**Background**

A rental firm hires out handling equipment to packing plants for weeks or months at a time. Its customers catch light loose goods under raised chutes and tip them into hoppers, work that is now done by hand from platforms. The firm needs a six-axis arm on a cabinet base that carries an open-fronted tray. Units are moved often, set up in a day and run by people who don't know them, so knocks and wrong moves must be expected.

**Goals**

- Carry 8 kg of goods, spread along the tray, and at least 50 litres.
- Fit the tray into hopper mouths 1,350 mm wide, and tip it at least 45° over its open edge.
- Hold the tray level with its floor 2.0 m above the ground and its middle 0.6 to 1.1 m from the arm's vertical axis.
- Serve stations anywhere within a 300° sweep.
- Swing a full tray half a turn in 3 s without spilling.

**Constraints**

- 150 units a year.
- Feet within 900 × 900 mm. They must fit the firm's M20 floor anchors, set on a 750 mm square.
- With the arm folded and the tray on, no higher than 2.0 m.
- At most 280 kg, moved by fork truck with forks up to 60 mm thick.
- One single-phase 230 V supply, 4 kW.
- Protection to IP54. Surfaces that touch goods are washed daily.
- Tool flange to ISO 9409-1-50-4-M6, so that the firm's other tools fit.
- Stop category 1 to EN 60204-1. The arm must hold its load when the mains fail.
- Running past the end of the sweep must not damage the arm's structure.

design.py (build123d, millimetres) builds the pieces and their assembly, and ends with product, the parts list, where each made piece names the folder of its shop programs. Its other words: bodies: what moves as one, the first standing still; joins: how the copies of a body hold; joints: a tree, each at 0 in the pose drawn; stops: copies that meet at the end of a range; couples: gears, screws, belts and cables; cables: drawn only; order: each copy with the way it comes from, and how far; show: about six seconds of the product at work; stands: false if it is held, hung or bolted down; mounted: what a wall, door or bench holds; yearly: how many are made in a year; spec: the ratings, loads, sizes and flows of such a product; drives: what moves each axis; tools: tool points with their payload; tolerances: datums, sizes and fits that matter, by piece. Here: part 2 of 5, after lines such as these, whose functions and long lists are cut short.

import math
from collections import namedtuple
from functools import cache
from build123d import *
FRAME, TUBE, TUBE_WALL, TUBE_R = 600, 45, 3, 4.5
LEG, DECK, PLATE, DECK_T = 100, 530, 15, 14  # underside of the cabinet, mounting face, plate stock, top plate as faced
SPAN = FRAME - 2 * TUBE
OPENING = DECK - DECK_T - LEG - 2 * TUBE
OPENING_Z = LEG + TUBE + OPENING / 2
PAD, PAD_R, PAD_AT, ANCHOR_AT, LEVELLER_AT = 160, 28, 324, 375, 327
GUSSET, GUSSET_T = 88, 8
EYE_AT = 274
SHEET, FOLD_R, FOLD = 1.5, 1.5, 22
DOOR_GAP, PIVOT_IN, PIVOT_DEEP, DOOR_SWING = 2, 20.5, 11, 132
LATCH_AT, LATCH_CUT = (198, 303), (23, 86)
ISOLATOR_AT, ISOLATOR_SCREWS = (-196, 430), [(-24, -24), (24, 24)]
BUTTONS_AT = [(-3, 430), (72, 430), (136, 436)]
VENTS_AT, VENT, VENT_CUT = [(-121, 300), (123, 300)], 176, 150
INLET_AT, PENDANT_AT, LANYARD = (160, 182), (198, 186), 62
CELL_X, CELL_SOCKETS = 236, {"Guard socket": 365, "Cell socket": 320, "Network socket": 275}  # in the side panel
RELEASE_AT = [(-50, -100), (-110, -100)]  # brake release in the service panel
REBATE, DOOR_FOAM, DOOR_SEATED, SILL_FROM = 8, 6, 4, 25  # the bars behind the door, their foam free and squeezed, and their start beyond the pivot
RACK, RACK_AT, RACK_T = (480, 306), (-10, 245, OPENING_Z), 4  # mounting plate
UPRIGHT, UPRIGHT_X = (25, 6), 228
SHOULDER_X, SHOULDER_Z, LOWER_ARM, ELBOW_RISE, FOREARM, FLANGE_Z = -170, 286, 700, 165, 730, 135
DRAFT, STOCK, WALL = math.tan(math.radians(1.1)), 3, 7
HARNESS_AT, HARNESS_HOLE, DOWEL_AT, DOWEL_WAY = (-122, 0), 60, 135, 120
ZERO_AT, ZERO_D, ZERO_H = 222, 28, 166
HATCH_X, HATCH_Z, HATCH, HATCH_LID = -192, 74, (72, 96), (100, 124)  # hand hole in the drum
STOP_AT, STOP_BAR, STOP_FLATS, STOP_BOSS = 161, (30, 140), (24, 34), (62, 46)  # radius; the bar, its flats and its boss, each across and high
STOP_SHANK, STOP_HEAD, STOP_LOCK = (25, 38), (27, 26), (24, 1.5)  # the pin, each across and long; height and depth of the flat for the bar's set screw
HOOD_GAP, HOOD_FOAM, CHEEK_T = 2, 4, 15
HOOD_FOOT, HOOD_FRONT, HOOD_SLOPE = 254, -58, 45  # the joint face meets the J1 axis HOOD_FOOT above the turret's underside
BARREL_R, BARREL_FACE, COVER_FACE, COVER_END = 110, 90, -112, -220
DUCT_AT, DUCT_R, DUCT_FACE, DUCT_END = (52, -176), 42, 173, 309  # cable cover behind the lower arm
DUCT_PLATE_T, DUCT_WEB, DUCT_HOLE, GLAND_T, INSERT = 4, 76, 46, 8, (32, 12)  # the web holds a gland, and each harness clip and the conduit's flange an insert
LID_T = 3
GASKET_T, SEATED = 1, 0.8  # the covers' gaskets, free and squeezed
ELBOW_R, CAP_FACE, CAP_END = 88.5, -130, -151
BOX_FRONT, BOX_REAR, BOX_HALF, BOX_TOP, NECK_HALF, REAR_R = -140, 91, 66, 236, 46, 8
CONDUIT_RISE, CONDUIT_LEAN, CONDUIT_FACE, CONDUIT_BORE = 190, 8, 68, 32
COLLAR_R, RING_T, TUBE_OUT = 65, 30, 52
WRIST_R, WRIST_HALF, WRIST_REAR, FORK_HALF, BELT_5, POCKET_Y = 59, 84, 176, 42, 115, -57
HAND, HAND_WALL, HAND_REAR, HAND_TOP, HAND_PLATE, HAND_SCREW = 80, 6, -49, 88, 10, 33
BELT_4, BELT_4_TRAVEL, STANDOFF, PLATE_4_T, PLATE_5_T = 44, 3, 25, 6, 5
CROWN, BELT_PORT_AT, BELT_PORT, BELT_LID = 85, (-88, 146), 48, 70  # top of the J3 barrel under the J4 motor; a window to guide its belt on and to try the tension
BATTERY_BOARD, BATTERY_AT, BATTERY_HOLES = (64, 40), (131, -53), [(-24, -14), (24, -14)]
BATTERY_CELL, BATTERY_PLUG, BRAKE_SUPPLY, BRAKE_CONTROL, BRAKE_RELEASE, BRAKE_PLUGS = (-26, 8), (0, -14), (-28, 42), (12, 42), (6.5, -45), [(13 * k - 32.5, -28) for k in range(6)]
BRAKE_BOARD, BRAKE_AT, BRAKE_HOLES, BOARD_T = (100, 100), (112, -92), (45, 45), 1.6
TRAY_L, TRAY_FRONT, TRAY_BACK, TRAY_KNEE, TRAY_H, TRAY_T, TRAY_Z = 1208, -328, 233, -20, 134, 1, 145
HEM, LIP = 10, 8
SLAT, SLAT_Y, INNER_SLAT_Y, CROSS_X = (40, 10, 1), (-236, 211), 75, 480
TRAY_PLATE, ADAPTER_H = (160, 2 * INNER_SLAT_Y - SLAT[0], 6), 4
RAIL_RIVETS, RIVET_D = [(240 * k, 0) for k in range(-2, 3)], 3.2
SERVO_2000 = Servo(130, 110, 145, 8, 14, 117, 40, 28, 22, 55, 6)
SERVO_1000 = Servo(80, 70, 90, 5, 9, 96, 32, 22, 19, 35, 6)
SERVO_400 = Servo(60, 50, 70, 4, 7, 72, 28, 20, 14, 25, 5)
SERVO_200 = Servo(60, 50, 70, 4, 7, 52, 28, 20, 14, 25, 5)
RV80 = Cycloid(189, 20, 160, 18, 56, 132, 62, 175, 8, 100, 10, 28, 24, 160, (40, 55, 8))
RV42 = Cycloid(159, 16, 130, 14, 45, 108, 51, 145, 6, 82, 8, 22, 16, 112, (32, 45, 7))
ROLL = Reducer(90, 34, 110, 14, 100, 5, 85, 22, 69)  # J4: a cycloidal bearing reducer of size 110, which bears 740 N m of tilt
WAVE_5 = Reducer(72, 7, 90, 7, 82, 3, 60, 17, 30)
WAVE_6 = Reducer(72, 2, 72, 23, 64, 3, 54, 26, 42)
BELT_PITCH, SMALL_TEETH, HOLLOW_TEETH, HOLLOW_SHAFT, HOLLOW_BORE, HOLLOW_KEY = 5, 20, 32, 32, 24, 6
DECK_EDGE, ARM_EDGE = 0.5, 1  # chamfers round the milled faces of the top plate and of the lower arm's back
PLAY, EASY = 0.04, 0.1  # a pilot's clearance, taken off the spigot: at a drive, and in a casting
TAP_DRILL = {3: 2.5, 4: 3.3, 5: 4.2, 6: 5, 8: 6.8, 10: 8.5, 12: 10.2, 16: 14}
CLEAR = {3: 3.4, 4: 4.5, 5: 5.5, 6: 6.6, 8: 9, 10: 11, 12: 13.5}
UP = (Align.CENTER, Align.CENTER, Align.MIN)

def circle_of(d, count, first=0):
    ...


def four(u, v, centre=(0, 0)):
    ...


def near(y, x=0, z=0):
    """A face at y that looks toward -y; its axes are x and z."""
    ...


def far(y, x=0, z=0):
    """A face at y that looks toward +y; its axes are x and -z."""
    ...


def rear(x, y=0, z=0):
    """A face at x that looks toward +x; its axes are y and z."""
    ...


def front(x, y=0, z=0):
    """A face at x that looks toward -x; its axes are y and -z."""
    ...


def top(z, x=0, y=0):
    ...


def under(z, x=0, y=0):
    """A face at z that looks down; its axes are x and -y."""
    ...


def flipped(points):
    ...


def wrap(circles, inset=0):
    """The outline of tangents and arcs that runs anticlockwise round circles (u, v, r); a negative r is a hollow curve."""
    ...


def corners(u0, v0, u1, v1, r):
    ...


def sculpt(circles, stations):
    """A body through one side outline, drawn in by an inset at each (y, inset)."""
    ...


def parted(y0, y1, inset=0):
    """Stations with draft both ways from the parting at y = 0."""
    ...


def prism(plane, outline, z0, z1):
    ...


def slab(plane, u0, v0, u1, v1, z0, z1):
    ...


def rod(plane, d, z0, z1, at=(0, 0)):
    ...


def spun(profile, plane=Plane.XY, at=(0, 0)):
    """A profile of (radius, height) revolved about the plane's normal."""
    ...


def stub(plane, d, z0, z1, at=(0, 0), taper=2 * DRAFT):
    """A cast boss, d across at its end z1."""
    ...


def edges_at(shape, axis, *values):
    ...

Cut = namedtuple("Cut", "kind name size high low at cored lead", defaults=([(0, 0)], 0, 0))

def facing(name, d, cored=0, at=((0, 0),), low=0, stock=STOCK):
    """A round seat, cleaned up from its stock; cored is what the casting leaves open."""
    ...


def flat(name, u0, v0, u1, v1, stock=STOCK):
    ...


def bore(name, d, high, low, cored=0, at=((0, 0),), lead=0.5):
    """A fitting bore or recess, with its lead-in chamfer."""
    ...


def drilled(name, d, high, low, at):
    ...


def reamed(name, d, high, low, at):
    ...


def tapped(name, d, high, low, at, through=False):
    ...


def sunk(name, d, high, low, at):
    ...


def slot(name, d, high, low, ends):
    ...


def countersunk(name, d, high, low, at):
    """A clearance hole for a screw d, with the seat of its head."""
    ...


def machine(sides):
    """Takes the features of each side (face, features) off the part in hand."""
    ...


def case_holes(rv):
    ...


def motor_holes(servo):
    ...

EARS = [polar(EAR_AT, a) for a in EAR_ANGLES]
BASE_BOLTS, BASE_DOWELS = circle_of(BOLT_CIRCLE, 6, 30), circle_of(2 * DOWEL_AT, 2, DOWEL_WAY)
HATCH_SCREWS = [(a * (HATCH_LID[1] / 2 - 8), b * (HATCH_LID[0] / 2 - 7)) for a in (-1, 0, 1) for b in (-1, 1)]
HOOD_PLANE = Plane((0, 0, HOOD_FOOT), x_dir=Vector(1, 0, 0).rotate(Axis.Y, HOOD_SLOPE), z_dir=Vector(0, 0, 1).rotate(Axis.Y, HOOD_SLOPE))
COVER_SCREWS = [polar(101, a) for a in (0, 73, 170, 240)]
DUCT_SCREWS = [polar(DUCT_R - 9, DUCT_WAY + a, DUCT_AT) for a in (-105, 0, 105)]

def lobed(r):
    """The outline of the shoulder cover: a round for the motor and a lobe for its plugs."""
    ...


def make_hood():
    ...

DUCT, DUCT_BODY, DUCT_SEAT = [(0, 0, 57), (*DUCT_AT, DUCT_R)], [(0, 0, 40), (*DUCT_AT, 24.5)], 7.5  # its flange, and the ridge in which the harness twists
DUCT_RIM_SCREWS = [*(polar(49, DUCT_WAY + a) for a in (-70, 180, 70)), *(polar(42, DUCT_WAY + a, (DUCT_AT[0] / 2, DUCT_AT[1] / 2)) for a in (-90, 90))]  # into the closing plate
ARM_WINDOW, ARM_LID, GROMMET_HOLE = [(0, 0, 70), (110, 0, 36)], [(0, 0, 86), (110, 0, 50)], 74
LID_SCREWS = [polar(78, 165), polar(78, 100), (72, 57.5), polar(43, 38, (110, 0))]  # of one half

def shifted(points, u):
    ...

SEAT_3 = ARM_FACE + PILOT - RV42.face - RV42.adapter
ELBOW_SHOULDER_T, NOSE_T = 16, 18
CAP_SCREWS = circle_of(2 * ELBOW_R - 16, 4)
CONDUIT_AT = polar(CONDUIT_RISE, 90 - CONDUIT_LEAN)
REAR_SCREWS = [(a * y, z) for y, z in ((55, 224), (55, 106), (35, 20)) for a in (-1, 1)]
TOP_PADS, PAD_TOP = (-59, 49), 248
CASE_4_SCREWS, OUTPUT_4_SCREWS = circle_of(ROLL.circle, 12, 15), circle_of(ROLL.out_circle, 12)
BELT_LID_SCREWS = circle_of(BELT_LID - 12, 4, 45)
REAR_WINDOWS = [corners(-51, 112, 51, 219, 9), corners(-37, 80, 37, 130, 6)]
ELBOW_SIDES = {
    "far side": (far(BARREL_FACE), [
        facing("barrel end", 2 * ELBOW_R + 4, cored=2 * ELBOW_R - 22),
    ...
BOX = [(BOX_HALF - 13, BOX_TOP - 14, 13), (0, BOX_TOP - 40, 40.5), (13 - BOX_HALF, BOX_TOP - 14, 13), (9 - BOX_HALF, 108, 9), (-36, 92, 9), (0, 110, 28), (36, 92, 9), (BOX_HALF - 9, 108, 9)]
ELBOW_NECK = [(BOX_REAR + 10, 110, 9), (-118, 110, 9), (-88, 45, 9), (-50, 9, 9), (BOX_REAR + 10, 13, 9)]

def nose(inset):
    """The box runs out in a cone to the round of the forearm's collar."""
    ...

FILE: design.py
@cache
def elbow_skin():
    with BuildPart() as skin:
        add(prism(rear(0), wrap(BOX), BOX_FRONT - 10, BOX_REAR + STOCK))
        fillet(edges_at(skin.part, Axis.X, BOX_REAR + STOCK), REAR_R)
        add(nose(0), mode=Mode.INTERSECT)
        neck = sculpt(ELBOW_NECK, parted(-NECK_HALF, NECK_HALF))
        plan = prism(Plane.XY, wrap(corners(BOX_FRONT, -NECK_HALF - 0.5, BOX_REAR + STOCK, NECK_HALF + 0.5, REAR_R)), -ELBOW_R, BOX_TOP)
        add(neck.fillet(6, edges_at(neck, Axis.Y, -NECK_HALF, NECK_HALF)).intersect(plan))
        add(spun([(0, CAP_FACE - STOCK), (ELBOW_R - 2.6, CAP_FACE - STOCK), (ELBOW_R, 0), (ELBOW_R - 1.8, BARREL_FACE + STOCK), (0, BARREL_FACE + STOCK)], far(0)))
        for side in (near, far):  # blends from the neck to the barrel
            with BuildSketch(Plane.XZ, mode=Mode.PRIVATE) as section:
                Polygon((ELBOW_R - 6, NECK_HALF - 7), (ELBOW_R + 13, NECK_HALF - 7), (ELBOW_R + 13, NECK_HALF - 0.3), (ELBOW_R - 1.4, NECK_HALF + 0.3), (ELBOW_R - 1.8, NECK_HALF + 16), (ELBOW_R - 6, NECK_HALF + 16), align=None)
                fillet(section.vertices().sort_by_distance((ELBOW_R - 1.4, NECK_HALF + 0.3, 0))[0], 13)
            ring = side(0) * Solid.revolve(Plane.XZ * section.sketch_local.face(), 360, Axis.Z)
            add(ring.intersect(sculpt(ELBOW_NECK, parted(-70, 70, 1.5))))
        for x in TOP_PADS:
            pad = sculpt(corners(x - 17, BOX_TOP - 6, x + 17, PAD_TOP, 3), parted(-20, 20))
            add(pad.fillet(2, edges_at(pad, Axis.Y, -20, 20)))
        add([stub(far(0), d, BOX_HALF - 4, CONDUIT_FACE + STOCK, flipped([at])[0]) for d, at in ((76, CONDUIT_AT), (BELT_LID + 2, BELT_PORT_AT))])
        add(slab(rear(BOX_REAR + STOCK), -80, -10, 80, 260, 0, 40), mode=Mode.SUBTRACT)
    return skin.part


@cache
def elbow_room():
    with BuildPart() as room:
        add(prism(rear(0), wrap(BOX, WALL - 1), BOX_FRONT + NOSE_T, BOX_REAR - 8))
        add(nose(WALL), mode=Mode.INTERSECT)
        neck = [(min(u, BOX_REAR - 10), v, r) for u, v, r in ELBOW_NECK]
        add(sculpt(neck, [(WALL - NECK_HALF, WALL), (NECK_HALF - WALL, WALL)]))
        barrel = rod(far(0), 2 * ELBOW_R - 2, SEAT_3 - ELBOW_SHOULDER_T, BARREL_FACE)
        add(barrel.cut(slab(top(CROWN), -ELBOW_R, 0, ELBOW_R, SERVO_400.frame / 2 + 4, 0, WALL)), mode=Mode.SUBTRACT)
        r, back = ELBOW_R - WALL - 0.5, SEAT_3 - ELBOW_SHOULDER_T
        add(spun([(0, CAP_FACE - 35), (r - 2, CAP_FACE - 35), (r - 0.5, back - 3), (r - 3.5, back), (RV42.boss_d / 2 - 3, back), (RV42.boss_d / 2 - 3, SEAT_3 + STOCK), (r, SEAT_3 + STOCK), (r, BARREL_FACE + 35), (0, BARREL_FACE + 35)], far(0)))
        add([rod(near(CAP_FACE), 15, -20, 40, at) for at in CAP_SCREWS], mode=Mode.SUBTRACT)
        add(rod(front(BOX_FRONT, 0, ELBOW_RISE), ROLL.body - 6, -NOSE_T - 2, 30))
        for window in REAR_WINDOWS:
            add(prism(rear(BOX_REAR), wrap(window), -10, 30))
    return room.part


def make_elbow():
    with BuildPart() as elbow:
        add(elbow_skin())
        add(elbow_room(), mode=Mode.SUBTRACT)
        machine(ELBOW_SIDES)
    return elbow.part


# ---------------------------------------------------------------- forearm and wrist, drawn about the wrist centre
FOREARM_REAR = FOREARM + BOX_FRONT - RING_T
FOREARM_FLANGE, WRIST_FLANGE, WRIST_PILOT, RING_PILOT = 15, 18, 60, 90
COLLAR_SCREWS = circle_of(2 * COLLAR_R - 13, 8, 22.5)
WRIST_SCREW, WRIST_DOWEL = (38, 25), [(0, -41)]
WRIST_SCREWS = four(*WRIST_SCREW)
SCREW_SEATS = [((0, a * (WRIST_SCREW[1] - 5)), (0, a * (WRIST_SCREW[1] + 24))) for a in (-1, 1)]
FOREARM_SIDES = {
    "elbow end": (rear(FOREARM_REAR), [
        facing("flange", 2 * COLLAR_R + 6, cored=40),
        bore("pilot of the output ring", RING_PILOT, 0, -9, cored=40),
        Cut("back face", "seat of the collar screws", 2 * COLLAR_R + 6, -FOREARM_FLANGE, -FOREARM_FLANGE - 8, cored=2 * TUBE_OUT + 3),
        drilled("collar screws", CLEAR[5], 0, -FOREARM_FLANGE - 1, COLLAR_SCREWS)]),
    "wrist end": (front(WRIST_REAR), [
        facing("flange", 2 * TUBE_OUT + 12, cored=40),
        bore("pilot of the wrist", WRIST_PILOT, 0, -6, cored=40),
        drilled("wrist screws", CLEAR[6], 0, -WRIST_FLANGE - 4, WRIST_SCREWS),
        reamed("wrist's dowel", 6, 0, -8.5, flipped(WRIST_DOWEL))]),
    "near flutes": (near(0, WRIST_REAR + WRIST_FLANGE + 5), [slot("screw seats", 10, TUBE_OUT + 3, WRIST_SCREW[0] - 6, SCREW_SEATS)]),
    "far flutes": (far(0, WRIST_REAR + WRIST_FLANGE + 5), [slot("screw seats", 10, TUBE_OUT + 3, WRIST_SCREW[0] - 6, SCREW_SEATS)]),
}


@cache
def forearm_skin():
    neck, collar = WRIST_REAR + WRIST_FLANGE, FOREARM_REAR - FOREARM_FLANGE
    flute = [(39, 25, 10), (90, 23.5, 10), (39, 80, 10)]
    runout = [(u + 11, v + 16, r) for u, v, r in flute]
    start = rear(neck + 2, 29).rotated((0, 0, 2)).shift_origin(Vector(neck + 2, 29, 0) - Vector(0, 29, 0).rotate(Axis.Z, 2))
    groove = Solid.make_loft([start * wrap(flute), rear(450) * wrap(flute), rear(515) * wrap(runout)], ruled=True)
    with BuildPart() as skin:
        add(spun([(0, WRIST_REAR - STOCK), (TUBE_OUT + 2, WRIST_REAR - STOCK), (TUBE_OUT + 2, neck + 6), (TUBE_OUT, neck + 14), (TUBE_OUT, collar - 7), (COLLAR_R, collar - 2), (COLLAR_R, FOREARM_REAR + STOCK), (0, FOREARM_REAR + STOCK)], rear(0)))
        pair = [groove, groove.mirror(Plane.XY)]
        add([*pair, *(g.mirror(Plane.XZ) for g in pair)], mode=Mode.SUBTRACT)
    return skin.part


@cache
def forearm_room():
    with BuildPart() as room:
        with BuildSketch(rear(WRIST_REAR + 16)):
            Circle(29)
            RectangleRounded(44, 88, 16)
            RectangleRounded(89, 16, 7)
        extrude(amount=FOREARM_REAR - WRIST_REAR - 32)
        add(rod(rear(0), 52, WRIST_REAR - 35, FOREARM_REAR + 35))
    return room.part


def make_forearm():
    with BuildPart() as arm:
        add(forearm_skin())
        add(forearm_room(), mode=Mode.SUBTRACT)
        machine(FOREARM_SIDES)
    return arm.part


WRIST = [(0, 0, WRIST_R), (BELT_5, 0, WRIST_R)]
WRIST_LID_SCREWS = [(28, 51), (87, 51), (BELT_5 + 52, 0), (87, -51), (28, -51)]
PLATE_5_SCREWS = four(17, 38, (BELT_5, 0))
BEARING_5, BEARING_Y = (60, 78, 10), 44
BOSS_Y, CASE_5_SCREWS = BEARING_Y + BEARING_5[2] + 2, circle_of(WAVE_5.circle, 12, 15)
PORT_LID, PORT_X, PORT_Z, PORT_SCREWS = (22, 62), 163, 52.5, [(0, -24), (0, 24)]
WRIST_SIDES = {
    "near side": (near(-WRIST_HALF), [
        flat("cover's face", -WRIST_R - 5, -WRIST_R - 5, BELT_5 + WRIST_R + 5, WRIST_R + 5),
        facing("seat of the J5 reducer", WAVE_5.flange + 5, cored=WAVE_5.body - 6, low=-WRIST_HALF - POCKET_Y, stock=2),
        slot("seat of the motor plate", 78, 3 - WRIST_HALF - POCKET_Y, -WRIST_HALF - POCKET_Y, [((BELT_5, -13), (BELT_5, 13))]),
        bore("pilot of the J5 reducer", WAVE_5.body, -WRIST_HALF - POCKET_Y, FORK_HALF - 1 - WRIST_HALF, cored=WAVE_5.body - 6),
        tapped("motor plate's screws", 4, -WRIST_HALF - POCKET_Y, -WRIST_HALF - POCKET_Y - 10, PLATE_5_SCREWS, through=True),
        tapped("cover's screws", 4, 0, -9, WRIST_LID_SCREWS)]),
    "reducer jig": (near(POCKET_Y), [
        tapped("J5 reducer screws", 3, 0, -10.5, CASE_5_SCREWS)]),
    "far side": (far(WRIST_HALF), [
        flat("cover's face", -WRIST_R - 5, -WRIST_R - 5, BELT_5 + WRIST_R + 5, WRIST_R + 5),
        bore("bearing seat, H7", BEARING_5[1] + 0.02, BOSS_Y - WRIST_HALF, FORK_HALF - 1 - WRIST_HALF, cored=BEARING_5[1] - 6),  # no shoulder: the reducer fixes the hand, and this bearing floats
        tapped("cover's screws", 4, 0, -9, WRIST_LID_SCREWS)]),
    "rear": (rear(WRIST_REAR), [
        flat("forearm's face", -56, -60, 56, 60),
        bore("pilot of the forearm", WRIST_PILOT, 0, -6, cored=50),
        tapped("wrist screws", 6, 0, -14, WRIST_SCREWS),
        reamed("forearm's dowel", 6, 0, -8, WRIST_DOWEL),
        slot("lid's face", 12, 0, PORT_X - PORT_LID[0] / 2 - 1 - WRIST_REAR, [((-52, PORT_Z + 6), (52, PORT_Z + 6))])]),
    "lid jig": (top(PORT_Z, PORT_X), [
        drilled("way for a cable hook", 12, 0, -40, [(-3, 0)]),
        tapped("lid's screws", 4, 0, -8.5, PORT_SCREWS)]),
}


def fork_gap(inset):
    """The room that the J6 housing sweeps between the cheeks."""
    x, z, rise = 74 + inset, 22 - inset / 3, 70
    return [(-90, -z - rise), (x + 0.865 * rise, -z - rise), (x, -z), (x, z), (x + 0.865 * rise, z + rise), (-90, z + rise)]


@cache
def wrist_skin():
    block = [(30, 34, 20), (0, 15, 40), (-30, 34, 20), (-30, -34, 20), (0, -15, 40), (30, -34, 20)]
    with BuildPart() as skin:
        add(sculpt(WRIST, parted(-WRIST_HALF - STOCK, WRIST_HALF + STOCK, -1.6)))
        add(prism(rear(0), wrap(block), BELT_5, WRIST_REAR + STOCK))
    return skin.part


@cache
def wrist_room():
    with BuildPart() as room:
        add(rod(near(0, BELT_5), 2 * WRIST_R - 13, -60, 48))
        add(prism(near(0), fork_gap(WALL - 1), -FORK_HALF - 7, FORK_HALF + 7), mode=Mode.SUBTRACT)
        add(prism(near(0), wrap(corners(BELT_5 - 32, -32, BELT_5 + 32, 32, 11)), 40, 70))
        add(prism(near(0), wrap(WRIST, 6), 2 - POCKET_Y - 4, WRIST_HALF + 30))
        add(prism(far(0), wrap(WRIST, 6), FORK_HALF + 7, WRIST_HALF + 30))
        add(rod(near(0), WAVE_5.flange + 3, FORK_HALF, 2 - POCKET_Y), mode=Mode.SUBTRACT)
        add(rod(near(0, BELT_5), 98, -POCKET_Y - 4, 2 - POCKET_Y).cut(prism(near(0), wrap(corners(BELT_5 - 32, -32, BELT_5 + 32, 32, 11)), 40, 70)), mode=Mode.SUBTRACT)
        add([rod(near(0), 10, -POCKET_Y - 9, 2 - POCKET_Y, at) for at in PLATE_5_SCREWS], mode=Mode.SUBTRACT)
        add(rod(far(0), 2 * WRIST_R - 10, FORK_HALF, BOSS_Y), mode=Mode.SUBTRACT)
        # the bosses of the covers' screws; those of the near side run on as ribs to the cheek, which feeds them
        add([rod(side(0), 11, foot, WRIST_HALF + 40, at) for side, foot in ((near, -POCKET_Y - 4), (far, WRIST_HALF - 16)) for at in WRIST_LID_SCREWS], mode=Mode.SUBTRACT)
        add([rod(rear(WRIST_REAR), 13, -21, 0, at) for at in WRIST_SCREWS], mode=Mode.SUBTRACT)
        add(prism(near(0), fork_gap(0), -FORK_HALF, FORK_HALF))
        add([rod(near(0), WAVE_5.body - 6, 0, 70), rod(far(0), BEARING_5[1] - 6, 0, 70), rod(rear(WRIST_REAR), 50, -30, 35)])
    return room.part


def make_wrist_body():
    with BuildPart() as body:
        add(wrist_skin())
        add(wrist_room(), mode=Mode.SUBTRACT)
        machine(WRIST_SIDES)
    return body.part


# ---------------------------------------------------------------- turned pieces: (radius, height) round the section
def adapter_profile(rv, servo):
    """Lines up motor and reducer, and holds the lip seal between them."""
    r, boss, body, spigot = rv.flange / 2, (rv.boss_d - EASY) / 2, rv.body / 2, servo.spigot / 2
    floor, face = -rv.rear - 0.5, -rv.adapter - rv.boss
    seal, way, recess = rv.seal[1] / 2, rv.seal[0] / 2 + 3, face + 5
    return [(spigot + 0.5, face), (boss - 1, face), (boss, face + 1), (boss, -rv.adapter), (r - 1, -rv.adapter), (r, 1 - rv.adapter), (r, -1), (r - 1, 0),
            (body + 1, 0), (body, -2), (body, floor), (seal + 0.5, floor), (seal, floor - 1), (seal, floor - rv.seal[2] - 1), (way, floor - rv.seal[2] - 1),
            (way, recess), (spigot, recess), (spigot, face + 0.5)]


def grease_port(servo):
    """Beside the motor's flange. The old grease leaves on the reducer's other side, through the hub."""
    return (0, servo.frame / 2 + 7)


def adapter_sides(rv, servo):
    port, floor = grease_port(servo), -rv.rear - 0.5
    return {"motor side": (under(-rv.adapter - rv.boss), [
                tapped("motor screws", servo.screw, 0, -2 * servo.screw - 3, motor_holes(servo)),
                drilled("grease way", TAP_DRILL[6], 0, rv.rear - rv.adapter - rv.boss, [port]),
                tapped("grease port", 6, 0, -12, [port])]),
            "reducer side": (top(0), [
                drilled("reducer screws", CLEAR[rv.screw], 0, -rv.adapter, case_holes(rv)),
                slot("grease channel", 8, floor, floor - 4, [flipped([port, (0, rv.seal[1] / 2 + 8)])])])}


def turned(profile, sides=None):
    with BuildPart() as piece:
        with BuildSketch(Plane.XZ):
            Polygon(*profile, align=None)
        revolve(axis=Axis.Z)
        machine(sides or {})
    return piece.part


def make_large_adapter():
    return turned(adapter_profile(RV80, SERVO_2000), adapter_sides(RV80, SERVO_2000))


def make_elbow_adapter():
    return turned(adapter_profile(RV42, SERVO_1000), adapter_sides(RV42, SERVO_1000))


CAP_H, CAP_R, CAP_SEAT = CAP_FACE - CAP_END, ELBOW_R - 2.5, 7
ELBOW_CAP = [(0, CAP_H), (CAP_R - 14, CAP_H), (CAP_R - 11, CAP_H - 1.5), (CAP_R - 1, 9), (CAP_R, 6.5), (CAP_R, 0.5), (CAP_R - 0.5, 0), (CAP_R - 16, 0), (CAP_R - 17, 1), (CAP_R - 20, CAP_H - 5), (0, CAP_H - 5)]
CAP_SIDES = {"outside": (top(CAP_H), [sunk("screw recesses", 13, 0, CAP_SEAT - CAP_H, CAP_SCREWS)]),
             "screw jig": (under(0), [drilled("screw holes", CLEAR[5], 0, -CAP_SEAT, CAP_SCREWS)])}


def make_elbow_cap():
    return turned(ELBOW_CAP, CAP_SIDES)


CABLE_TUBE_D, RING_SPIGOT, RING_SINK, TUBE_FLANGE, TUBE_SCREWS = 23, 3, 2, 2, circle_of(37, 3)
RING = [(ROLL.flange / 2 + 2, 2), (COLLAR_R - 0.5, 2), (COLLAR_R, 2.5), (COLLAR_R, RING_T - 0.3), (COLLAR_R - 0.3, RING_T), ((RING_PILOT - EASY) / 2, RING_T),
        ((RING_PILOT - EASY) / 2, RING_T + RING_SPIGOT - 0.5), (RING_PILOT / 2 - 0.5, RING_T + RING_SPIGOT), (CABLE_TUBE_D / 2 + 0.5, RING_T + RING_SPIGOT),
        (CABLE_TUBE_D / 2, RING_T + RING_SPIGOT - 0.5), (CABLE_TUBE_D / 2, ROLL.face), (ROLL.out / 2, ROLL.face), (ROLL.out / 2, ROLL.thick + 1.5), (ROLL.out / 2 + 0.5, ROLL.thick + 1),
        (ROLL.flange / 2 + 1.5, ROLL.thick + 1), (ROLL.flange / 2 + 1.5, 2.5)]
RING_SIDES = {"forearm side": (top(RING_T), [
    sunk("counterbores", 11, RING_SPIGOT, RING_SPIGOT - RING_SINK, OUTPUT_4_SCREWS),
    drilled("output screws", CLEAR[6], RING_SPIGOT - RING_SINK, ROLL.face - RING_T, OUTPUT_4_SCREWS),
    tapped("cable tube's screws", 3, RING_SPIGOT, RING_SPIGOT - 7, TUBE_SCREWS),
    tapped("collar screws", 5, 0, -11.5, COLLAR_SCREWS)])}


def make_output_ring():
    return turned(RING, RING_SIDES)


# Keeps the wrist cables off the fast hollow shaft
CABLE_TUBE = [(9.5, -95), (10.5, -95), (11, -94.5), (11, -12), ((CABLE_TUBE_D - EASY) / 2, -10), ((CABLE_TUBE_D - EASY) / 2, 0), (22, 0), (22, TUBE_FLANGE), (10, TUBE_FLANGE), (8.5, 0.5), (8.5, -94)]
TUBE_SIDES = {"flange jig": (top(TUBE_FLANGE), [drilled("screw holes", CLEAR[3], 0, -TUBE_FLANGE, TUBE_SCREWS)])}


def make_cable_tube():
    return turned(CABLE_TUBE, TUBE_SIDES)


# Centres the wrist on the forearm, and is shut in between their recesses
PILOT_RING = [(25.5, -5.5), (29.5, -5.5), ((WRIST_PILOT - PLAY) / 2, -5), ((WRIST_PILOT - PLAY) / 2, 5.5), (29.5, 6), (25.5, 6), (25, 5.5), (25, -5)]


def make_pilot_ring():
    return turned(PILOT_RING)


# Its pilot is loose, so that the bearing centres it before its screws are tightened
STUB_PILOT, STUB_SCREWS, STUB_SEAT, STUB_BORE = 40, circle_of(48, 8, 22.5), BEARING_Y - HAND / 2, 26
# A circlip DIN 471 60 x 2 keeps the bearing on its journal
CIRCLIP, CIRCLIP_GROOVE, CIRCLIP_LAND = (2, 5.8, 7.4, 2.5), (57, 2.15), 4.5  # its thickness, back, lugs and eyes; its groove, across and wide; the land beyond that
CIRCLIP_Z = STUB_SEAT + BEARING_5[2]
STUB_END, JOURNAL = CIRCLIP_Z + CIRCLIP_GROOVE[1] + CIRCLIP_LAND, BEARING_5[0] / 2 + 0.005
STUB = [(STUB_BORE / 2 + 1, -4), (STUB_PILOT / 2 - 0.7, -4), (STUB_PILOT / 2 - 0.2, -3.5), (STUB_PILOT / 2 - 0.2, 0), (JOURNAL + 2.5, 0), (JOURNAL + 2.5, STUB_SEAT), (JOURNAL, STUB_SEAT),
        (JOURNAL, CIRCLIP_Z), (CIRCLIP_GROOVE[0] / 2, CIRCLIP_Z), (CIRCLIP_GROOVE[0] / 2, STUB_END - CIRCLIP_LAND), (JOURNAL, STUB_END - CIRCLIP_LAND),
        (JOURNAL, STUB_END - 1), (JOURNAL - 0.5, STUB_END), (STUB_BORE / 2 + 1, STUB_END), (STUB_BORE / 2, STUB_END - 1), (STUB_BORE / 2, -3)]
STUB_SIDES = {"journal side": (top(STUB_END), [
    sunk("counterbores", 6.5, 0, STUB_SEAT - STUB_END, STUB_SCREWS),
    drilled("screw holes", CLEAR[3], STUB_SEAT - STUB_END, -STUB_END, STUB_SCREWS)])}


def make_wrist_stub():
    return turned(STUB, STUB_SIDES)


# ISO 9409-1-50-4-M6: 63 outside, 31.5 H7 recess, four M6 and a 6 H7 pin hole on a circle of 50
ISO_OUT, ISO_RECESS, ISO_HOLES, ISO_PIN, OUT_PILOT = 63, 31.5, circle_of(50, 4, 45), [(25, 0)], 20
FLANGE_T = FLANGE_Z - HAND_TOP - HAND_PLATE - WAVE_6.face
FLANGE = [(0, -3), (OUT_PILOT / 2 - 0.5, -3), ((OUT_PILOT - PLAY) / 2, -2.5), ((OUT_PILOT - PLAY) / 2, 0), (ISO_OUT / 2 - 0.5, 0), (ISO_OUT / 2, 0.5), (ISO_OUT / 2, FLANGE_T - 0.5), (ISO_OUT / 2 - 0.5, FLANGE_T),
          (ISO_RECESS / 2 + 0.4, FLANGE_T), (ISO_RECESS / 2, FLANGE_T - 0.4), (ISO_RECESS / 2, FLANGE_T - 6), (0, FLANGE_T - 6)]
FLANGE_SCREWS = circle_of(WAVE_6.out_circle, 8, 22.5)
FLANGE_SIDES = {"tool side": (top(FLANGE_T), [
    sunk("counterbores", 7.6, 0, -4.5, FLANGE_SCREWS),
    drilled("output screws", CLEAR[4], -4.5, -FLANGE_T, FLANGE_SCREWS),
    tapped("tool screws", 6, 0, -FLANGE_T, ISO_HOLES, through=True),
    reamed("pin hole", 6, 0, -FLANGE_T, ISO_PIN)])}


def make_tool_flange():
    return turned(FLANGE, FLANGE_SIDES)


TRAY_ADAPTER = [(10.5, -4), (ISO_RECESS / 2 - 0.5, -4), ((ISO_RECESS - PLAY) / 2, -3.5), ((ISO_RECESS - PLAY) / 2, 0), (33.5, 0), (34, 0.5), (34, ADAPTER_H - 0.5), (33.5, ADAPTER_H), (10.5, ADAPTER_H), (10, ADAPTER_H - 0.5), (10, -3.5)]
TRAY_ADAPTER_SIDES = {"tray side": (top(ADAPTER_H), [
    drilled("tool screws", CLEAR[6], 0, -ADAPTER_H, ISO_HOLES),
    reamed("pin hole", 6, 0, -ADAPTER_H, ISO_PIN)])}


def make_tray_adapter():
    return turned(TRAY_ADAPTER, TRAY_ADAPTER_SIDES)


MODULE = BELT_PITCH / math.pi
HOLLOW_TIP, GAP_WIDE, GAP_DEEP, TEETH_H = HOLLOW_TEETH * MODULE / 2 - 0.57, 3, 2.1, 11  # HTD 5M: the tips lie 0.57 under the pitch line
HOLLOW_HUB, HOLLOW_L = HOLLOW_TIP - GAP_DEEP - 0.3, 18  # the hub lies under the tooth gaps, so that the belt slides on over it
HOLLOW_PULLEY = [(HOLLOW_SHAFT / 2 + 0.5, 0), (HOLLOW_TIP, 0), (HOLLOW_TIP, TEETH_H - 0.5), (HOLLOW_TIP - 0.5, TEETH_H), (HOLLOW_HUB, TEETH_H), (HOLLOW_HUB, HOLLOW_L - 0.5), (HOLLOW_HUB - 0.5, HOLLOW_L),
                 (HOLLOW_SHAFT / 2 + 0.5, HOLLOW_L), (HOLLOW_SHAFT / 2, HOLLOW_L - 0.5), (HOLLOW_SHAFT / 2, 0.5)]
HOLLOW_SIDES = {name: (plane, [tapped("set screw", 3, 0, HOLLOW_SHAFT / 2 - HOLLOW_HUB - 0.2, [(0, 0)], through=True)]) for name, plane in (("first", front(-HOLLOW_HUB, 0, 14.5)), ("second", far(HOLLOW_HUB, 0, 14.5)))}


def tooth_gaps(teeth, tip, z0, z1):
    gap = wrap([(tip - GAP_DEEP + GAP_WIDE / 2, 0, GAP_WIDE / 2), (tip + 1, 0, GAP_WIDE / 2)])
    return [prism(Plane.XY.rotated((0, 0, 360 * (k + 0.5) / teeth)), gap, z0, z1) for k in range(teeth)]


HOLLOW_KEYWAY = HOLLOW_SHAFT / 2 + 2.8  # DIN 6885


def make_hollow_pulley():
    """The key carries the torque; the set screws only hold it against the shaft's shoulder."""
    with BuildPart() as pulley:
        add(turned(HOLLOW_PULLEY, HOLLOW_SIDES))
        add(slab(Plane.XY, 0, -HOLLOW_KEY / 2, HOLLOW_KEYWAY, HOLLOW_KEY / 2, 0, HOLLOW_L), mode=Mode.SUBTRACT)
        add(tooth_gaps(HOLLOW_TEETH, HOLLOW_TIP, 0, TEETH_H), mode=Mode.SUBTRACT)
    return pulley.part


BAR_R, PIN_R = (STOP_BAR[0] - PLAY) / 2, STOP_SHANK[0] / 2 + 0.025  # the bar slides into its socket, and the pin is pressed in
BAR = [(0, 0), (BAR_R - 1, 0), (BAR_R, 1), (BAR_R, STOP_BAR[1] - 1), (BAR_R - 1, STOP_BAR[1]), (0, STOP_BAR[1])]
BAR_SIDES = {
    **{name: (Plane((a * STOP_FLATS[0] / 2, 0, STOP_BAR[1]), x_dir=(0, 0, 1), z_dir=(a, 0, 0)), [flat("striking face", -STOP_FLATS[1], -18, 4, 18)]) for name, a in (("first face", 1), ("second face", -1))},
    "foot": (Plane((0, BAR_R - STOP_LOCK[1], STOP_LOCK[0]), x_dir=(0, 0, 1), z_dir=(0, 1, 0)), [flat("flat for the set screw", -8, -18, 8, 18, stock=STOP_LOCK[1])]),
}
STOP_PIN = [(0, -STOP_HEAD[1]), (STOP_HEAD[0] / 2 - 1, -STOP_HEAD[1]), (STOP_HEAD[0] / 2, 1 - STOP_HEAD[1]), (STOP_HEAD[0] / 2, 0), (PIN_R, 0), (PIN_R, STOP_SHANK[1] - 2), (PIN_R - 1, STOP_SHANK[1]), (0, STOP_SHANK[1])]


def make_stop_bar():
    """It is renewed once it has bent."""
    return turned(BAR, BAR_SIDES)


def make_stop_pin():
    return turned(STOP_PIN)


ZERO_BLOCK, ZERO_FLAT, ZERO_OFFSET = (22, 22, 5), 11, -3.5
ZERO_POST = [(0, 0), (ZERO_D / 2 - 0.5, 0), (ZERO_D / 2, 0.5), (ZERO_D / 2, ZERO_H - 1), (ZERO_D / 2 - 1, ZERO_H), (0, ZERO_H)]
ZERO_SIDES = {
    "foot": (under(0), [tapped("foot screw", 8, 0, -18, [(0, 0)])]),
    "head": (Plane((0, -ZERO_FLAT, ZERO_H - ZERO_BLOCK[1] / 2), x_dir=(0, 0, 1), z_dir=(0, -1, 0)), [
        flat("flat for the block", -ZERO_BLOCK[1] / 2, -18, ZERO_BLOCK[1] / 2 + 4, 18),
        tapped("block's screw", 4, 0, -9, [(0, 0)])]),
}


def make_zero_post():
    return turned(ZERO_POST, ZERO_SIDES)


BUSH_D, BUSH_H = 10.7, DOOR_GAP + SHEET + 0.5  # the door hangs on the upper bush, with end play for the welded frame
HINGE_BUSH = [(3.3, 0), (BUSH_D / 2 - 0.3, 0), (BUSH_D / 2, 0.3), (BUSH_D / 2, BUSH_H), (7.5, BUSH_H), (7.5, BUSH_H + 2), (3.3, BUSH_H + 2)]


def make_hinge_bush():
    return turned(HINGE_BUSH)

# ---------------------------------------------------------------- milled pieces of the hand, drawn about the wrist centre
HAND_R, HAND_POCKET, HAND_POCKET_R, HAND_SPIGOT = 5, HAND - 2 * HAND_WALL, 16, 2
HAND_SCREWS, OUTPUT_5_SCREWS, OUTPUT_5_DOWEL = four(HAND_SCREW, HAND_SCREW), circle_of(WAVE_5.out_circle, 6, 30), [(23, 0)]
HAND_SIDES = {
    "top": (top(HAND_TOP), [tapped("adapter's screws", 4, 0, -12, HAND_SCREWS)]),
    "rear": (under(HAND_REAR), [tapped("cap's screws", 4, 0, -9, HAND_SCREWS)]),
    "near side": (near(-HAND / 2), [
        bore("pilot of the J5 output", OUT_PILOT, 0, -HAND_WALL - 1),
        drilled("output screws", CLEAR[5], 0, -HAND_WALL, OUTPUT_5_SCREWS),
        reamed("output dowel, a press fit", 7.98, 0, -HAND_WALL - 3, OUTPUT_5_DOWEL),
        slot("recess for the zero mark", 12, 0, -1.5, [((-10, HAND_TOP - 11), (10, HAND_TOP - 11))])]),
    "far side": (far(HAND / 2), [
        bore("pilot of the stub", STUB_PILOT, 0, -HAND_WALL - 3),
        tapped("stub's screws", 3, 0, -HAND_WALL - 1.2, STUB_SCREWS, through=True)]),
}


def make_hand_housing():
    with BuildPart() as housing:
        with BuildSketch(top(HAND_REAR)):
            RectangleRounded(HAND, HAND, HAND_R)
            RectangleRounded(HAND_POCKET, HAND_POCKET, HAND_POCKET_R, mode=Mode.SUBTRACT)
        extrude(amount=HAND_TOP - HAND_REAR)
        machine(HAND_SIDES)
    return housing.part


HAND_ADAPTER, HAND_ADAPTER_R, CASE_6_SCREWS = HAND - 3, 6, circle_of(WAVE_6.circle, 8, 22.5)
HAND_ADAPTER_SIDES = {
    "reducer side": (top(HAND_PLATE), [
        bore("pilot of motor and reducer", SERVO_200.spigot, 0, -HAND_PLATE - HAND_SPIGOT - 0.5),
        sunk("open seats at the corners", 13, 0, -4.5, HAND_SCREWS),
        drilled("housing screws", CLEAR[4], -4.5, -HAND_PLATE - HAND_SPIGOT, HAND_SCREWS),
        tapped("reducer screws", 3, 0, -7.5, CASE_6_SCREWS),
        tapped("motor screws", 4, 0, -HAND_PLATE - HAND_SPIGOT, motor_holes(SERVO_200), through=True)]),
}


def make_hand_adapter():
    with BuildPart() as adapter:
        with BuildSketch():
            RectangleRounded(HAND_ADAPTER, HAND_ADAPTER, HAND_ADAPTER_R)
        extrude(amount=HAND_PLATE)
        with BuildSketch():
            RectangleRounded(HAND_POCKET - 2 * PLAY, HAND_POCKET - 2 * PLAY, HAND_POCKET_R)
        extrude(amount=-HAND_SPIGOT)
        machine(HAND_ADAPTER_SIDES)
    return adapter.part


# ---------------------------------------------------------------- flat pieces
def cut_plate(outline, thickness, holes=(), windows=(), sides=None):
    """A plate on z = 0; holes are (diameter, places), windows are outlines."""
    with BuildPart() as plate:
        extrude(Face(outline, list(windows)), amount=thickness, dir=(0, 0, 1))
        for d, places in holes:
            with Locations(*places):
                Cylinder(d / 2, thickness, align=UP, mode=Mode.SUBTRACT)
        machine(sides or {})
    return plate.part


def oblong(width, height, r, at=(0, 0)):
    return wrap(corners(at[0] - width / 2, at[1] - height / 2, at[0] + width / 2, at[1] + height / 2, r))


def upright_slots(d, travel, places, along=(0, 1)):
    return [wrap([(u + k * along[0] * travel, v + k * along[1] * travel, d / 2) for k in (-1, 1)]) for u, v in places]


DECK_SIDES = {"top": (top(DECK_T), [
    flat("mounting face", -FRAME / 2 - 2, -FRAME / 2 - 2, FRAME / 2 + 2, FRAME / 2 + 2, stock=PLATE - DECK_T),  # after welding, flat within 0.1
    tapped("base screws", 8, 0, -DECK_T, EARS, through=True),
    tapped("eye bolts", 8, 0, -DECK_T, four(EYE_AT, EYE_AT), through=True),
    reamed("base dowels, a press fit", 7.97, 0, -DECK_T, BASE_DOWELS),
    drilled("zero post's screw", CLEAR[8], 0, -DECK_T, [(ZERO_AT, 0)]),
    drilled("pedestal bolts", CLEAR[12], 0, -DECK_T, BASE_BOLTS)])}


def top_plate_blank():
    return cut_plate(oblong(FRAME, FRAME, TUBE_R), PLATE, [(HARNESS_HOLE, [HARNESS_AT])])


def make_top_plate():
    with BuildPart() as plate:
        add(top_plate_blank())
        machine(DECK_SIDES)
        chamfer(plate.faces().sort_by(Axis.Z)[-1].outer_wire().edges(), DECK_EDGE)
    return plate.part


PAD_SIDES = {"top": (top(PLATE), [tapped("levelling screw", 16, 0, -PLATE, [(LEVELLER_AT - PAD_AT,) * 2], through=True)])}


def make_foot_pad(sides=PAD_SIDES):
    return cut_plate(oblong(PAD, PAD, PAD_R), PLATE, [(22, [(ANCHOR_AT - PAD_AT,) * 2])], sides=sides)


def make_gusset():
    high = LEG - PLATE
    return cut_plate(Wire.make_polygon([(5, 0), (GUSSET, 0), (GUSSET, 3), (3, high), (0, high), (0, 5)]), GUSSET_T)


RESISTOR, RESISTOR_TAB, RESISTOR_PITCH = (60, 215, 30), 115, 70  # the aluminium case of a 300 W braking resistor
RESISTORS_AT, AIR_INLET_AT, FLOOR_Z, FLOOR_T = [(100, -210 + RESISTOR_PITCH * k) for k in range(3)], (-200, -150), LEG + 6, 2
RESISTOR_STUDS = [(x + a * RESISTOR_TAB, y) for x, y in RESISTORS_AT for a in (-1, 1)]


def make_floor():
    return cut_plate(oblong(SPAN, SPAN, 3), FLOOR_T, [(12.2, [AIR_INLET_AT])])


DOOR_STOP = (20, 40)


def make_door_stop():
    return cut_plate(oblong(*DOOR_STOP, 1), DOOR_SEATED)  # it limits the squeeze of the foam


RIM, RIM_T, SERVICE_T, SERVICE_GASKET_T = 20, 6, 2, 2
RIM_DEEP = SERVICE_T + SEATED * SERVICE_GASKET_T
PANEL_SCREWS = [*four((SPAN - RIM) / 2, 120), *four(100, (OPENING - RIM) / 2), *((a * (SPAN - RIM) / 2, 0) for a in (-1, 1))]
RIM_SIDES = {"front": (top(RIM_T), [tapped("panel's screws", 5, 0, -RIM_T, PANEL_SCREWS, through=True)])}


def make_service_rim(sides=RIM_SIDES):
    return cut_plate(oblong(SPAN, OPENING, 1), RIM_T, windows=[oblong(SPAN - 2 * RIM, OPENING - 2 * RIM, 6)], sides=sides)


def make_service_gasket():
    return cut_plate(oblong(SPAN - 2, OPENING - 2, 2), SERVICE_GASKET_T, [(CLEAR[5], PANEL_SCREWS)], [oblong(SPAN - 2 * RIM, OPENING - 2 * RIM, 6)])


def make_service_panel():
    return cut_plate(oblong(SPAN - 2, OPENING - 2, 2), SERVICE_T, [(CLEAR[5], PANEL_SCREWS), (22.5, RELEASE_AT)])


DRIVES = [("Large drive", -175, 80, 180), ("Large drive", -89, 80, 180), ("Elbow drive", -15, 55, 170), ("Wrist drive", 39, 42, 150), ("Wrist drive", 87, 42, 150), ("Wrist drive", 135, 42, 150), ("Controller", 185, 45, 120)]
DRIVE_V, DRIVE_H, DRIVE_TAB = 62, 150, 81
DIN_AT, DIN_L, FILTER_AT, FILTER_TAB, BAR_AT, BAR_TAB = (-90, -92), 284, (191, -92), 46, (-150, -146), 52
RACK_SCREWS = four(UPRIGHT_X, 140)
DRIVE_SCREWS = [(u, DRIVE_V + a * DRIVE_TAB) for name, u, wide, deep in DRIVES for a in (-1, 1)]
DIN_SCREWS = [(DIN_AT[0] + a * 120, DIN_AT[1]) for a in (-1, 0, 1)]
FILTER_SCREWS = [(FILTER_AT[0], FILTER_AT[1] + a * FILTER_TAB) for a in (-1, 1)]
BAR_SCREWS = [(BAR_AT[0] + a * BAR_TAB, BAR_AT[1]) for a in (-1, 1)]
RACK_SIDES = {"front": (top(RACK_T), [
    tapped("gear screws", 4, 0, -RACK_T, [*DRIVE_SCREWS, *DIN_SCREWS, *FILTER_SCREWS, *BAR_SCREWS], through=True),
    drilled("clinch pillars", 4.2, 0, -RACK_T, four(*BRAKE_HOLES, BRAKE_AT))])}


def make_mounting_plate(sides=RACK_SIDES):
    return cut_plate(oblong(*RACK, 4), RACK_T, [(CLEAR[5], RACK_SCREWS)], sides=sides)


def make_arm_cover():
    """Half of a window's lid, so that it comes off round the harness."""
    with BuildPart() as cover:
        add(cut_plate(wrap(ARM_LID), LID_T, [(CLEAR[5], LID_SCREWS), (GROMMET_HOLE, [(0, 0)])]))
        split(bisect_by=far(0.15))
    return cover.part


DUCT_PLATE_SIDES = {"cover side": (under(0), [tapped("rim screws", 5, 0, -DUCT_PLATE_T, flipped(DUCT_RIM_SCREWS), through=True)])}


def make_cable_cover_plate(sides=DUCT_PLATE_SIDES):
    """Closes the cable cover toward the arm."""
    return cut_plate(wrap(DUCT), DUCT_PLATE_T, [(CLEAR[5], DUCT_SCREWS), (GROMMET_HOLE - 8, [(0, 0)]), (DUCT_HOLE, [DUCT_AT])], sides=sides)


def make_base_cover():
    return cut_plate(oblong(*HATCH_LID[::-1], 6), LID_T, [(CLEAR[5], HATCH_SCREWS)])


def make_belt_lid():
    return cut_plate(Wire.make_circle(BELT_LID / 2), LID_T, [(CLEAR[4], BELT_LID_SCREWS)])


SOCKET_AT, AIR_AT, VALVE_AT, SPARE_AT = (-32, 172), (27, 187), (-32, 205), (8, 169)


def elbow_outline():
    y, z, low = BOX_HALF - 4, BOX_TOP - 5, NECK_HALF - 5
    return wrap([(y - 7, z - 7, 7), (7 - y, z - 7, 7), (7 - y, 104, 7), (-low - 7, 84, -7), (6 - low, 19, 6), (low - 6, 19, 6), (low + 7, 84, -7), (y - 7, 104, 7)])


def make_elbow_plate():
    return cut_plate(elbow_outline(), LID_T, [(CLEAR[4], REAR_SCREWS), (16.2, [SOCKET_AT]), (12.2, [AIR_AT, VALVE_AT]), (4.5, [SPARE_AT])])


def make_wrist_cover():
    return cut_plate(wrap(WRIST), LID_T, [(CLEAR[4], WRIST_LID_SCREWS)])


def make_wrist_lid():
    return cut_plate(oblong(*PORT_LID, 4), LID_T, [(CLEAR[4], PORT_SCREWS)])


def make_hand_cap():
    return cut_plate(oblong(HAND, HAND, HAND_R), LID_T, [(CLEAR[4], HAND_SCREWS)])


STANDOFFS = [(a * u, v) for u, v in ((38, 5), (25, -29)) for a in (-1, 1)]
PLATE_4_SIDES = {"motor side": (top(PLATE_4_T), [tapped("motor screws", 4, 0, -PLATE_4_T, [(u, v + BELT_4) for u, v in motor_holes(SERVO_400)], through=True)])}


def make_j4_motor_plate(sides=PLATE_4_SIDES):
    """Its slots tension the belt."""
    outline = wrap([(25, BELT_4 + 25, 5.5), (-25, BELT_4 + 25, 5.5), (-38, 6, 9), (-25, -30, 9), (25, -30, 9), (38, 6, 9)])
    return cut_plate(outline, PLATE_4_T, [(SERVO_400.spigot + 0.3, [(0, BELT_4)]), (CABLE_TUBE_D + 2 * BELT_4_TRAVEL, [(0, 0)])], upright_slots(CLEAR[4], BELT_4_TRAVEL, STANDOFFS), sides)


PLATE_5_SIDES = {"motor side": (top(PLATE_5_T), [tapped("motor screws", 4, 0, -PLATE_5_T, motor_holes(SERVO_200), through=True)])}


def make_j5_motor_plate(sides=PLATE_5_SIDES):
    """Its slots tension the belt."""
    outline = wrap([(*at, 7) for at in ((26, 25), (18, 38), (-18, 38), (-26, 25), (-26, -25), (-18, -38), (18, -38), (26, -25))])
    return cut_plate(outline, PLATE_5_T, [(SERVO_200.spigot + 0.3, [(0, 0)])], upright_slots(CLEAR[4], 2, shifted(PLATE_5_SCREWS, -BELT_5), (1, 0)), sides)


def make_zero_block():
    return cut_plate(oblong(*ZERO_BLOCK[:2], 1), ZERO_BLOCK[2], [(CLEAR[4], [(0, ZERO_OFFSET)])])


TRAY_PLATE_SIDES = {"top": (top(TRAY_PLATE[2]), [reamed("pin hole", 6, 0, -TRAY_PLATE[2], ISO_PIN), countersunk("tool screws", 6, 0, -TRAY_PLATE[2], ISO_HOLES)])}


def make_tray_plate(sides=TRAY_PLATE_SIDES):
    return cut_plate(oblong(*TRAY_PLATE[:2], 3), TRAY_PLATE[2], sides=sides)


def make_battery_board():
    return cut_plate(oblong(*BATTERY_BOARD, 2), BOARD_T, [(4.3, BATTERY_HOLES), (2.6, [(BATTERY_CELL[0] + u, BATTERY_CELL[1] + v) for u, v in ((2.75, 6), (49.25, -6))])])  # the small holes take the pegs of an AA holder


def make_brake_board():
    return cut_plate(oblong(*BRAKE_BOARD, 2), BOARD_T, [(3.2, four(*BRAKE_HOLES))])


# ---------------------------------------------------------------- gaskets, at their free thickness
def gasket(outline, windows, d, screws):
    with BuildPart() as ring:
        with BuildSketch():
            add(Face(outline))
            add([Face(w) for w in windows], mode=Mode.SUBTRACT)
            with Locations(*screws):
                Circle(CLEAR[d] / 2 + 2.2)
                Circle(CLEAR[d] / 2, mode=Mode.SUBTRACT)
        extrude(amount=GASKET_T)
    return ring.part


def make_shoulder_gasket():
    return gasket(wrap(lobed(BARREL_R - 2), 0.5), [wrap(lobed(BARREL_R - 2), WALL)], 6, COVER_SCREWS)


def make_cable_cover_gasket():
    return gasket(wrap(DUCT, 0.5), [wrap(DUCT_BODY, 5)], 5, DUCT_SCREWS + DUCT_RIM_SCREWS)


def make_duct_gasket():
    return gasket(Wire.make_circle(DUCT_R - 0.5, top(0, *DUCT_AT)), [Wire.make_circle(DUCT_R - WALL, top(0, *DUCT_AT))], 5, DUCT_SCREWS)


def make_arm_gasket():
    """A whole sheet, which also closes the joint between the cover's halves; it is slit across that joint."""
    with BuildPart() as sheet:
        add(cut_plate(wrap(ARM_LID), GASKET_T, [(CLEAR[5], LID_SCREWS + flipped(LID_SCREWS)), (GROMMET_HOLE + 2, [(0, 0)])]))
        Box(0.4, LOWER_ARM, 2 * GASKET_T, align=(Align.CENTER, Align.MIN, Align.CENTER), mode=Mode.SUBTRACT)
    return sheet.part


def make_base_gasket():
    return gasket(oblong(*HATCH_LID[::-1], 6), [oblong(*HATCH[::-1], 30)], 5, HATCH_SCREWS)


def make_belt_lid_gasket():
    return gasket(Wire.make_circle(BELT_LID / 2), [Wire.make_circle(BELT_PORT / 2)], 4, BELT_LID_SCREWS)


def make_elbow_cap_gasket():
    return gasket(Wire.make_circle(CAP_R - 0.5), [Wire.make_circle(ELBOW_R - 10)], 5, CAP_SCREWS)


def make_elbow_plate_gasket():
    return gasket(elbow_outline(), [wrap(window) for window in REAR_WINDOWS], 4, REAR_SCREWS)


def make_wrist_gasket():
    return gasket(wrap(WRIST), [wrap(WRIST, 6)], 4, WRIST_LID_SCREWS)


def make_hand_gasket():
    return gasket(oblong(HAND, HAND, HAND_R), [oblong(HAND_POCKET, HAND_POCKET, HAND_POCKET_R)], 4, HAND_SCREWS)


def hood_edge(plane, thickness):
    """A strip in the shape of the hood's face on a plane."""
    edge = next(f for f in plane.to_local_coords(make_hood()).faces().filter_by(Plane.XY) if abs(f.center().Z) < 0.01)
    return cut_plate(edge.outer_wire(), thickness, windows=edge.inner_wires())


def make_hood_gasket():
    return hood_edge(HOOD_PLANE, GASKET_T)


def make_hood_foam():
    return hood_edge(rear(HOOD_FRONT), HOOD_FOAM)


# ---------------------------------------------------------------- lengths of tube and bar
def box_tube(wide, high, wall, r, length, sides=None):
    with BuildPart() as tube:
        with BuildSketch(rear(-length / 2)):
            RectangleRounded(wide, high, r)
            RectangleRounded(wide - 2 * wall, high - 2 * wall, r - wall, mode=Mode.SUBTRACT)
        extrude(amount=length)
        machine(sides or {})
    return tube.part


POST_L, PIVOT_X = DECK - DECK_T - PLATE, SPAN / 2 - DOOR_GAP - PIVOT_IN
POST_SIDES = {"vent": (top(TUBE / 2), [drilled("vent for welding", 4, 0, -TUBE_WALL, [(0, 0)])])}
RIVET_NUT_D = 9  # through both walls, so that one rail serves above and below the door
DOOR_RAIL_SIDES = {"inside": (top(TUBE / 2), [drilled("hinge's rivet nut", RIVET_NUT_D, 0, -TUBE, [(-PIVOT_X, PIVOT_DEEP - TUBE / 2)])])}


def make_post():
    return box_tube(TUBE, TUBE, TUBE_WALL, TUBE_R, POST_L, POST_SIDES)


def make_rail():
    return box_tube(TUBE, TUBE, TUBE_WALL, TUBE_R, SPAN, POST_SIDES)


def make_door_rail():
    return box_tube(TUBE, TUBE, TUBE_WALL, TUBE_R, SPAN, DOOR_RAIL_SIDES)


SILL_X = (SILL_FROM - PIVOT_X, SPAN / 2 - REBATE)
SILL_L = SILL_X[1] - SILL_X[0]


def make_rebate_bar(length):
    with BuildPart() as bar:
        Box(length, REBATE, REBATE)
    return bar.part


UPRIGHT_L = OPENING + 60
UPRIGHT_SIDES = {"front": (top(UPRIGHT[1]), [tapped("plate's screws", 5, 0, -UPRIGHT[1], [(0, RACK_SCREWS[0][1]), (0, -RACK_SCREWS[0][1])], through=True)])}


def make_upright(sides=UPRIGHT_SIDES):
    return cut_plate(oblong(UPRIGHT[0], UPRIGHT_L, 1), UPRIGHT[1], sides=sides)


SLAT_R, CROSS_L, INNER_SLAT_L = 1.5, SLAT_Y[1] - SLAT_Y[0] - SLAT[0], 2 * CROSS_X - SLAT[0]
TRAY_RAIL_L = TRAY_L - 2 * SLAT[2]

TRAY_RAIL_SIDES = {"underside": (under(-SLAT[1] / 2), [drilled("vents for welding, closed by rivets", RIVET_D + 0.1, 0, -SLAT[2], RAIL_RIVETS)])}


def make_tray_rail():
    return box_tube(*SLAT, SLAT_R, TRAY_RAIL_L, TRAY_RAIL_SIDES)


def make_tray_rail_cap():
    return cut_plate(oblong(*SLAT[:2], SLAT_R), SLAT[2])


def make_tray_inner_rail():
    return box_tube(*SLAT, SLAT_R, INNER_SLAT_L)


def make_tray_cross_piece():
    return box_tube(*SLAT, SLAT_R, CROSS_L)


# ---------------------------------------------------------------- folded sheet; the flat's underside lies on z = 0
def flange(a, b, angle, leg, t, r):
    """The bend and leg on the edge from a to b, which has the sheet on its left; a positive angle folds up."""
    a, b = Vector(*a), Vector(*b)
    along = (b - a).normalized()
    side, turn = math.copysign(1, angle), math.radians(abs(angle))
    centre = Vector(0, t / 2 + side * (r + t / 2))
    spot = lambda radius, f: centre + Vector(math.sin(f), -side * math.cos(f)) * radius
    tip = Vector(math.cos(turn), side * math.sin(turn)) * leg
    inner, outer = ([spot(radius, f) for f in (0, turn / 2, turn)] for radius in (r, r + t))
    run = [inner[2], inner[2] + tip, outer[2] + tip, outer[2]]
    section = Wire([Edge.make_three_point_arc(*inner), *(Edge.make_line(p, q) for p, q in zip(run, run[1:])), Edge.make_three_point_arc(*outer[::-1]), Edge.make_line(outer[0], inner[0])])
    return Solid.extrude(Plane(b, x_dir=along.cross(Vector(0, 0, 1)), z_dir=-along) * Face(section), a - b)


Sheet = namedtuple("Sheet", "outline t r folds holes windows", defaults=((), ()))  # folds: (from, to, angle, leg)


def folded(sheet):
    with BuildPart() as piece:
        add(cut_plate(Wire.make_polygon(sheet.outline), sheet.t, sheet.holes, sheet.windows))
        add([flange(*fold, sheet.t, sheet.r) for fold in sheet.folds])
    return piece.part


def pan(wide, high, holes=(), windows=()):
    """A panel with four edges folded in; its outside is z = 0, so u runs to the left as seen from outside."""
    # The corners are welded shut and ground before coating, and are drawn open
    bend = FOLD_R + SHEET
    outline = four(wide / 2 - bend, high / 2 - bend)
    folds = []
    for a, b in zip(outline, outline[1:] + outline[:1]):
        step = (Vector(*b) - Vector(*a)).normalized() * 0.5
        folds.append((tuple(Vector(*a) + step)[:2], tuple(Vector(*b) - step)[:2], 90, FOLD - bend))
    return Sheet(outline, SHEET, FOLD_R, folds, holes, windows)


def on_panel(at):
    return (-at[0], at[1] - OPENING_Z)


PANEL = (SPAN, OPENING)
SIDE_PANEL = pan(*PANEL, [(16.2, [(CELL_X, z - OPENING_Z) for z in CELL_SOCKETS.values()])])
SWITCH_PANEL = pan(*PANEL, [(22.5, [on_panel(at) for at in BUTTONS_AT]), (20.5, [on_panel(INLET_AT)]), (16.2, [on_panel(PENDANT_AT)]), (12, [on_panel(ISOLATOR_AT)]),
                            (CLEAR[4], [on_panel((ISOLATOR_AT[0] + u, ISOLATOR_AT[1] + v)) for u, v in ISOLATOR_SCREWS])],
                   [oblong(VENT_CUT, VENT_CUT, 2, on_panel(at)) for at in VENTS_AT])
DOOR_SIZE = (SPAN - 2 * DOOR_GAP, OPENING - 2 * DOOR_GAP)
DOOR = pan(*DOOR_SIZE, windows=[oblong(*LATCH_CUT, 1, on_panel(LATCH_AT))])
DOOR_EYE = BUSH_D + 0.3


def make_side_panel():
    return folded(SIDE_PANEL)


def make_switch_panel():
    return folded(SWITCH_PANEL)


def make_door():
    with BuildPart() as door:
        add(folded(DOOR))
        add(rod(far(0, PIVOT_X, PIVOT_DEEP), DOOR_EYE, -OPENING, OPENING), mode=Mode.SUBTRACT)
    return door.part


TRAY_R, HEM_R = 1, 0.1  # the hems are pressed flat
PAN_X, PAN_FRONT, PAN_BACK = TRAY_L / 2 - TRAY_T, TRAY_FRONT + TRAY_R + TRAY_T, TRAY_BACK - TRAY_R - TRAY_T
TRAY_PAN = Sheet([(PAN_X, PAN_BACK), (-PAN_X, PAN_BACK), (-PAN_X, PAN_FRONT), (PAN_X, PAN_FRONT)], TRAY_T, TRAY_R,
                 [((-PAN_X, PAN_FRONT), (PAN_X, PAN_FRONT), -90, LIP - TRAY_R - TRAY_T), ((PAN_X, PAN_BACK), (-PAN_X, PAN_BACK), 90, TRAY_H - TRAY_R - TRAY_T)], [(14, ISO_HOLES)])


def make_tray_pan():
    return folded(TRAY_PAN)


def tray_end(side):
    """An end wall, hemmed outward along its top and its slope; side is 1 at +x and -1 at -x.
    The hems are welded shut along their edge and at their ends, and are drawn open"""
    high = TRAY_H - HEM_R - TRAY_T
    back, knee, toe = Vector(TRAY_BACK, high), Vector(TRAY_KNEE, high), Vector(TRAY_FRONT, 3)
    slope = (toe - knee).normalized()
    hems = [(back, knee + Vector(3, 0)), (knee + slope * 3, toe - slope * 22)]
    return Sheet([(TRAY_FRONT, 0), (TRAY_BACK, 0), *(tuple(p)[:2] for p in (back, knee, toe))], TRAY_T, HEM_R, [(tuple(a)[:2], tuple(b)[:2], 180 * side, HEM - HEM_R - TRAY_T) for a, b in hems])
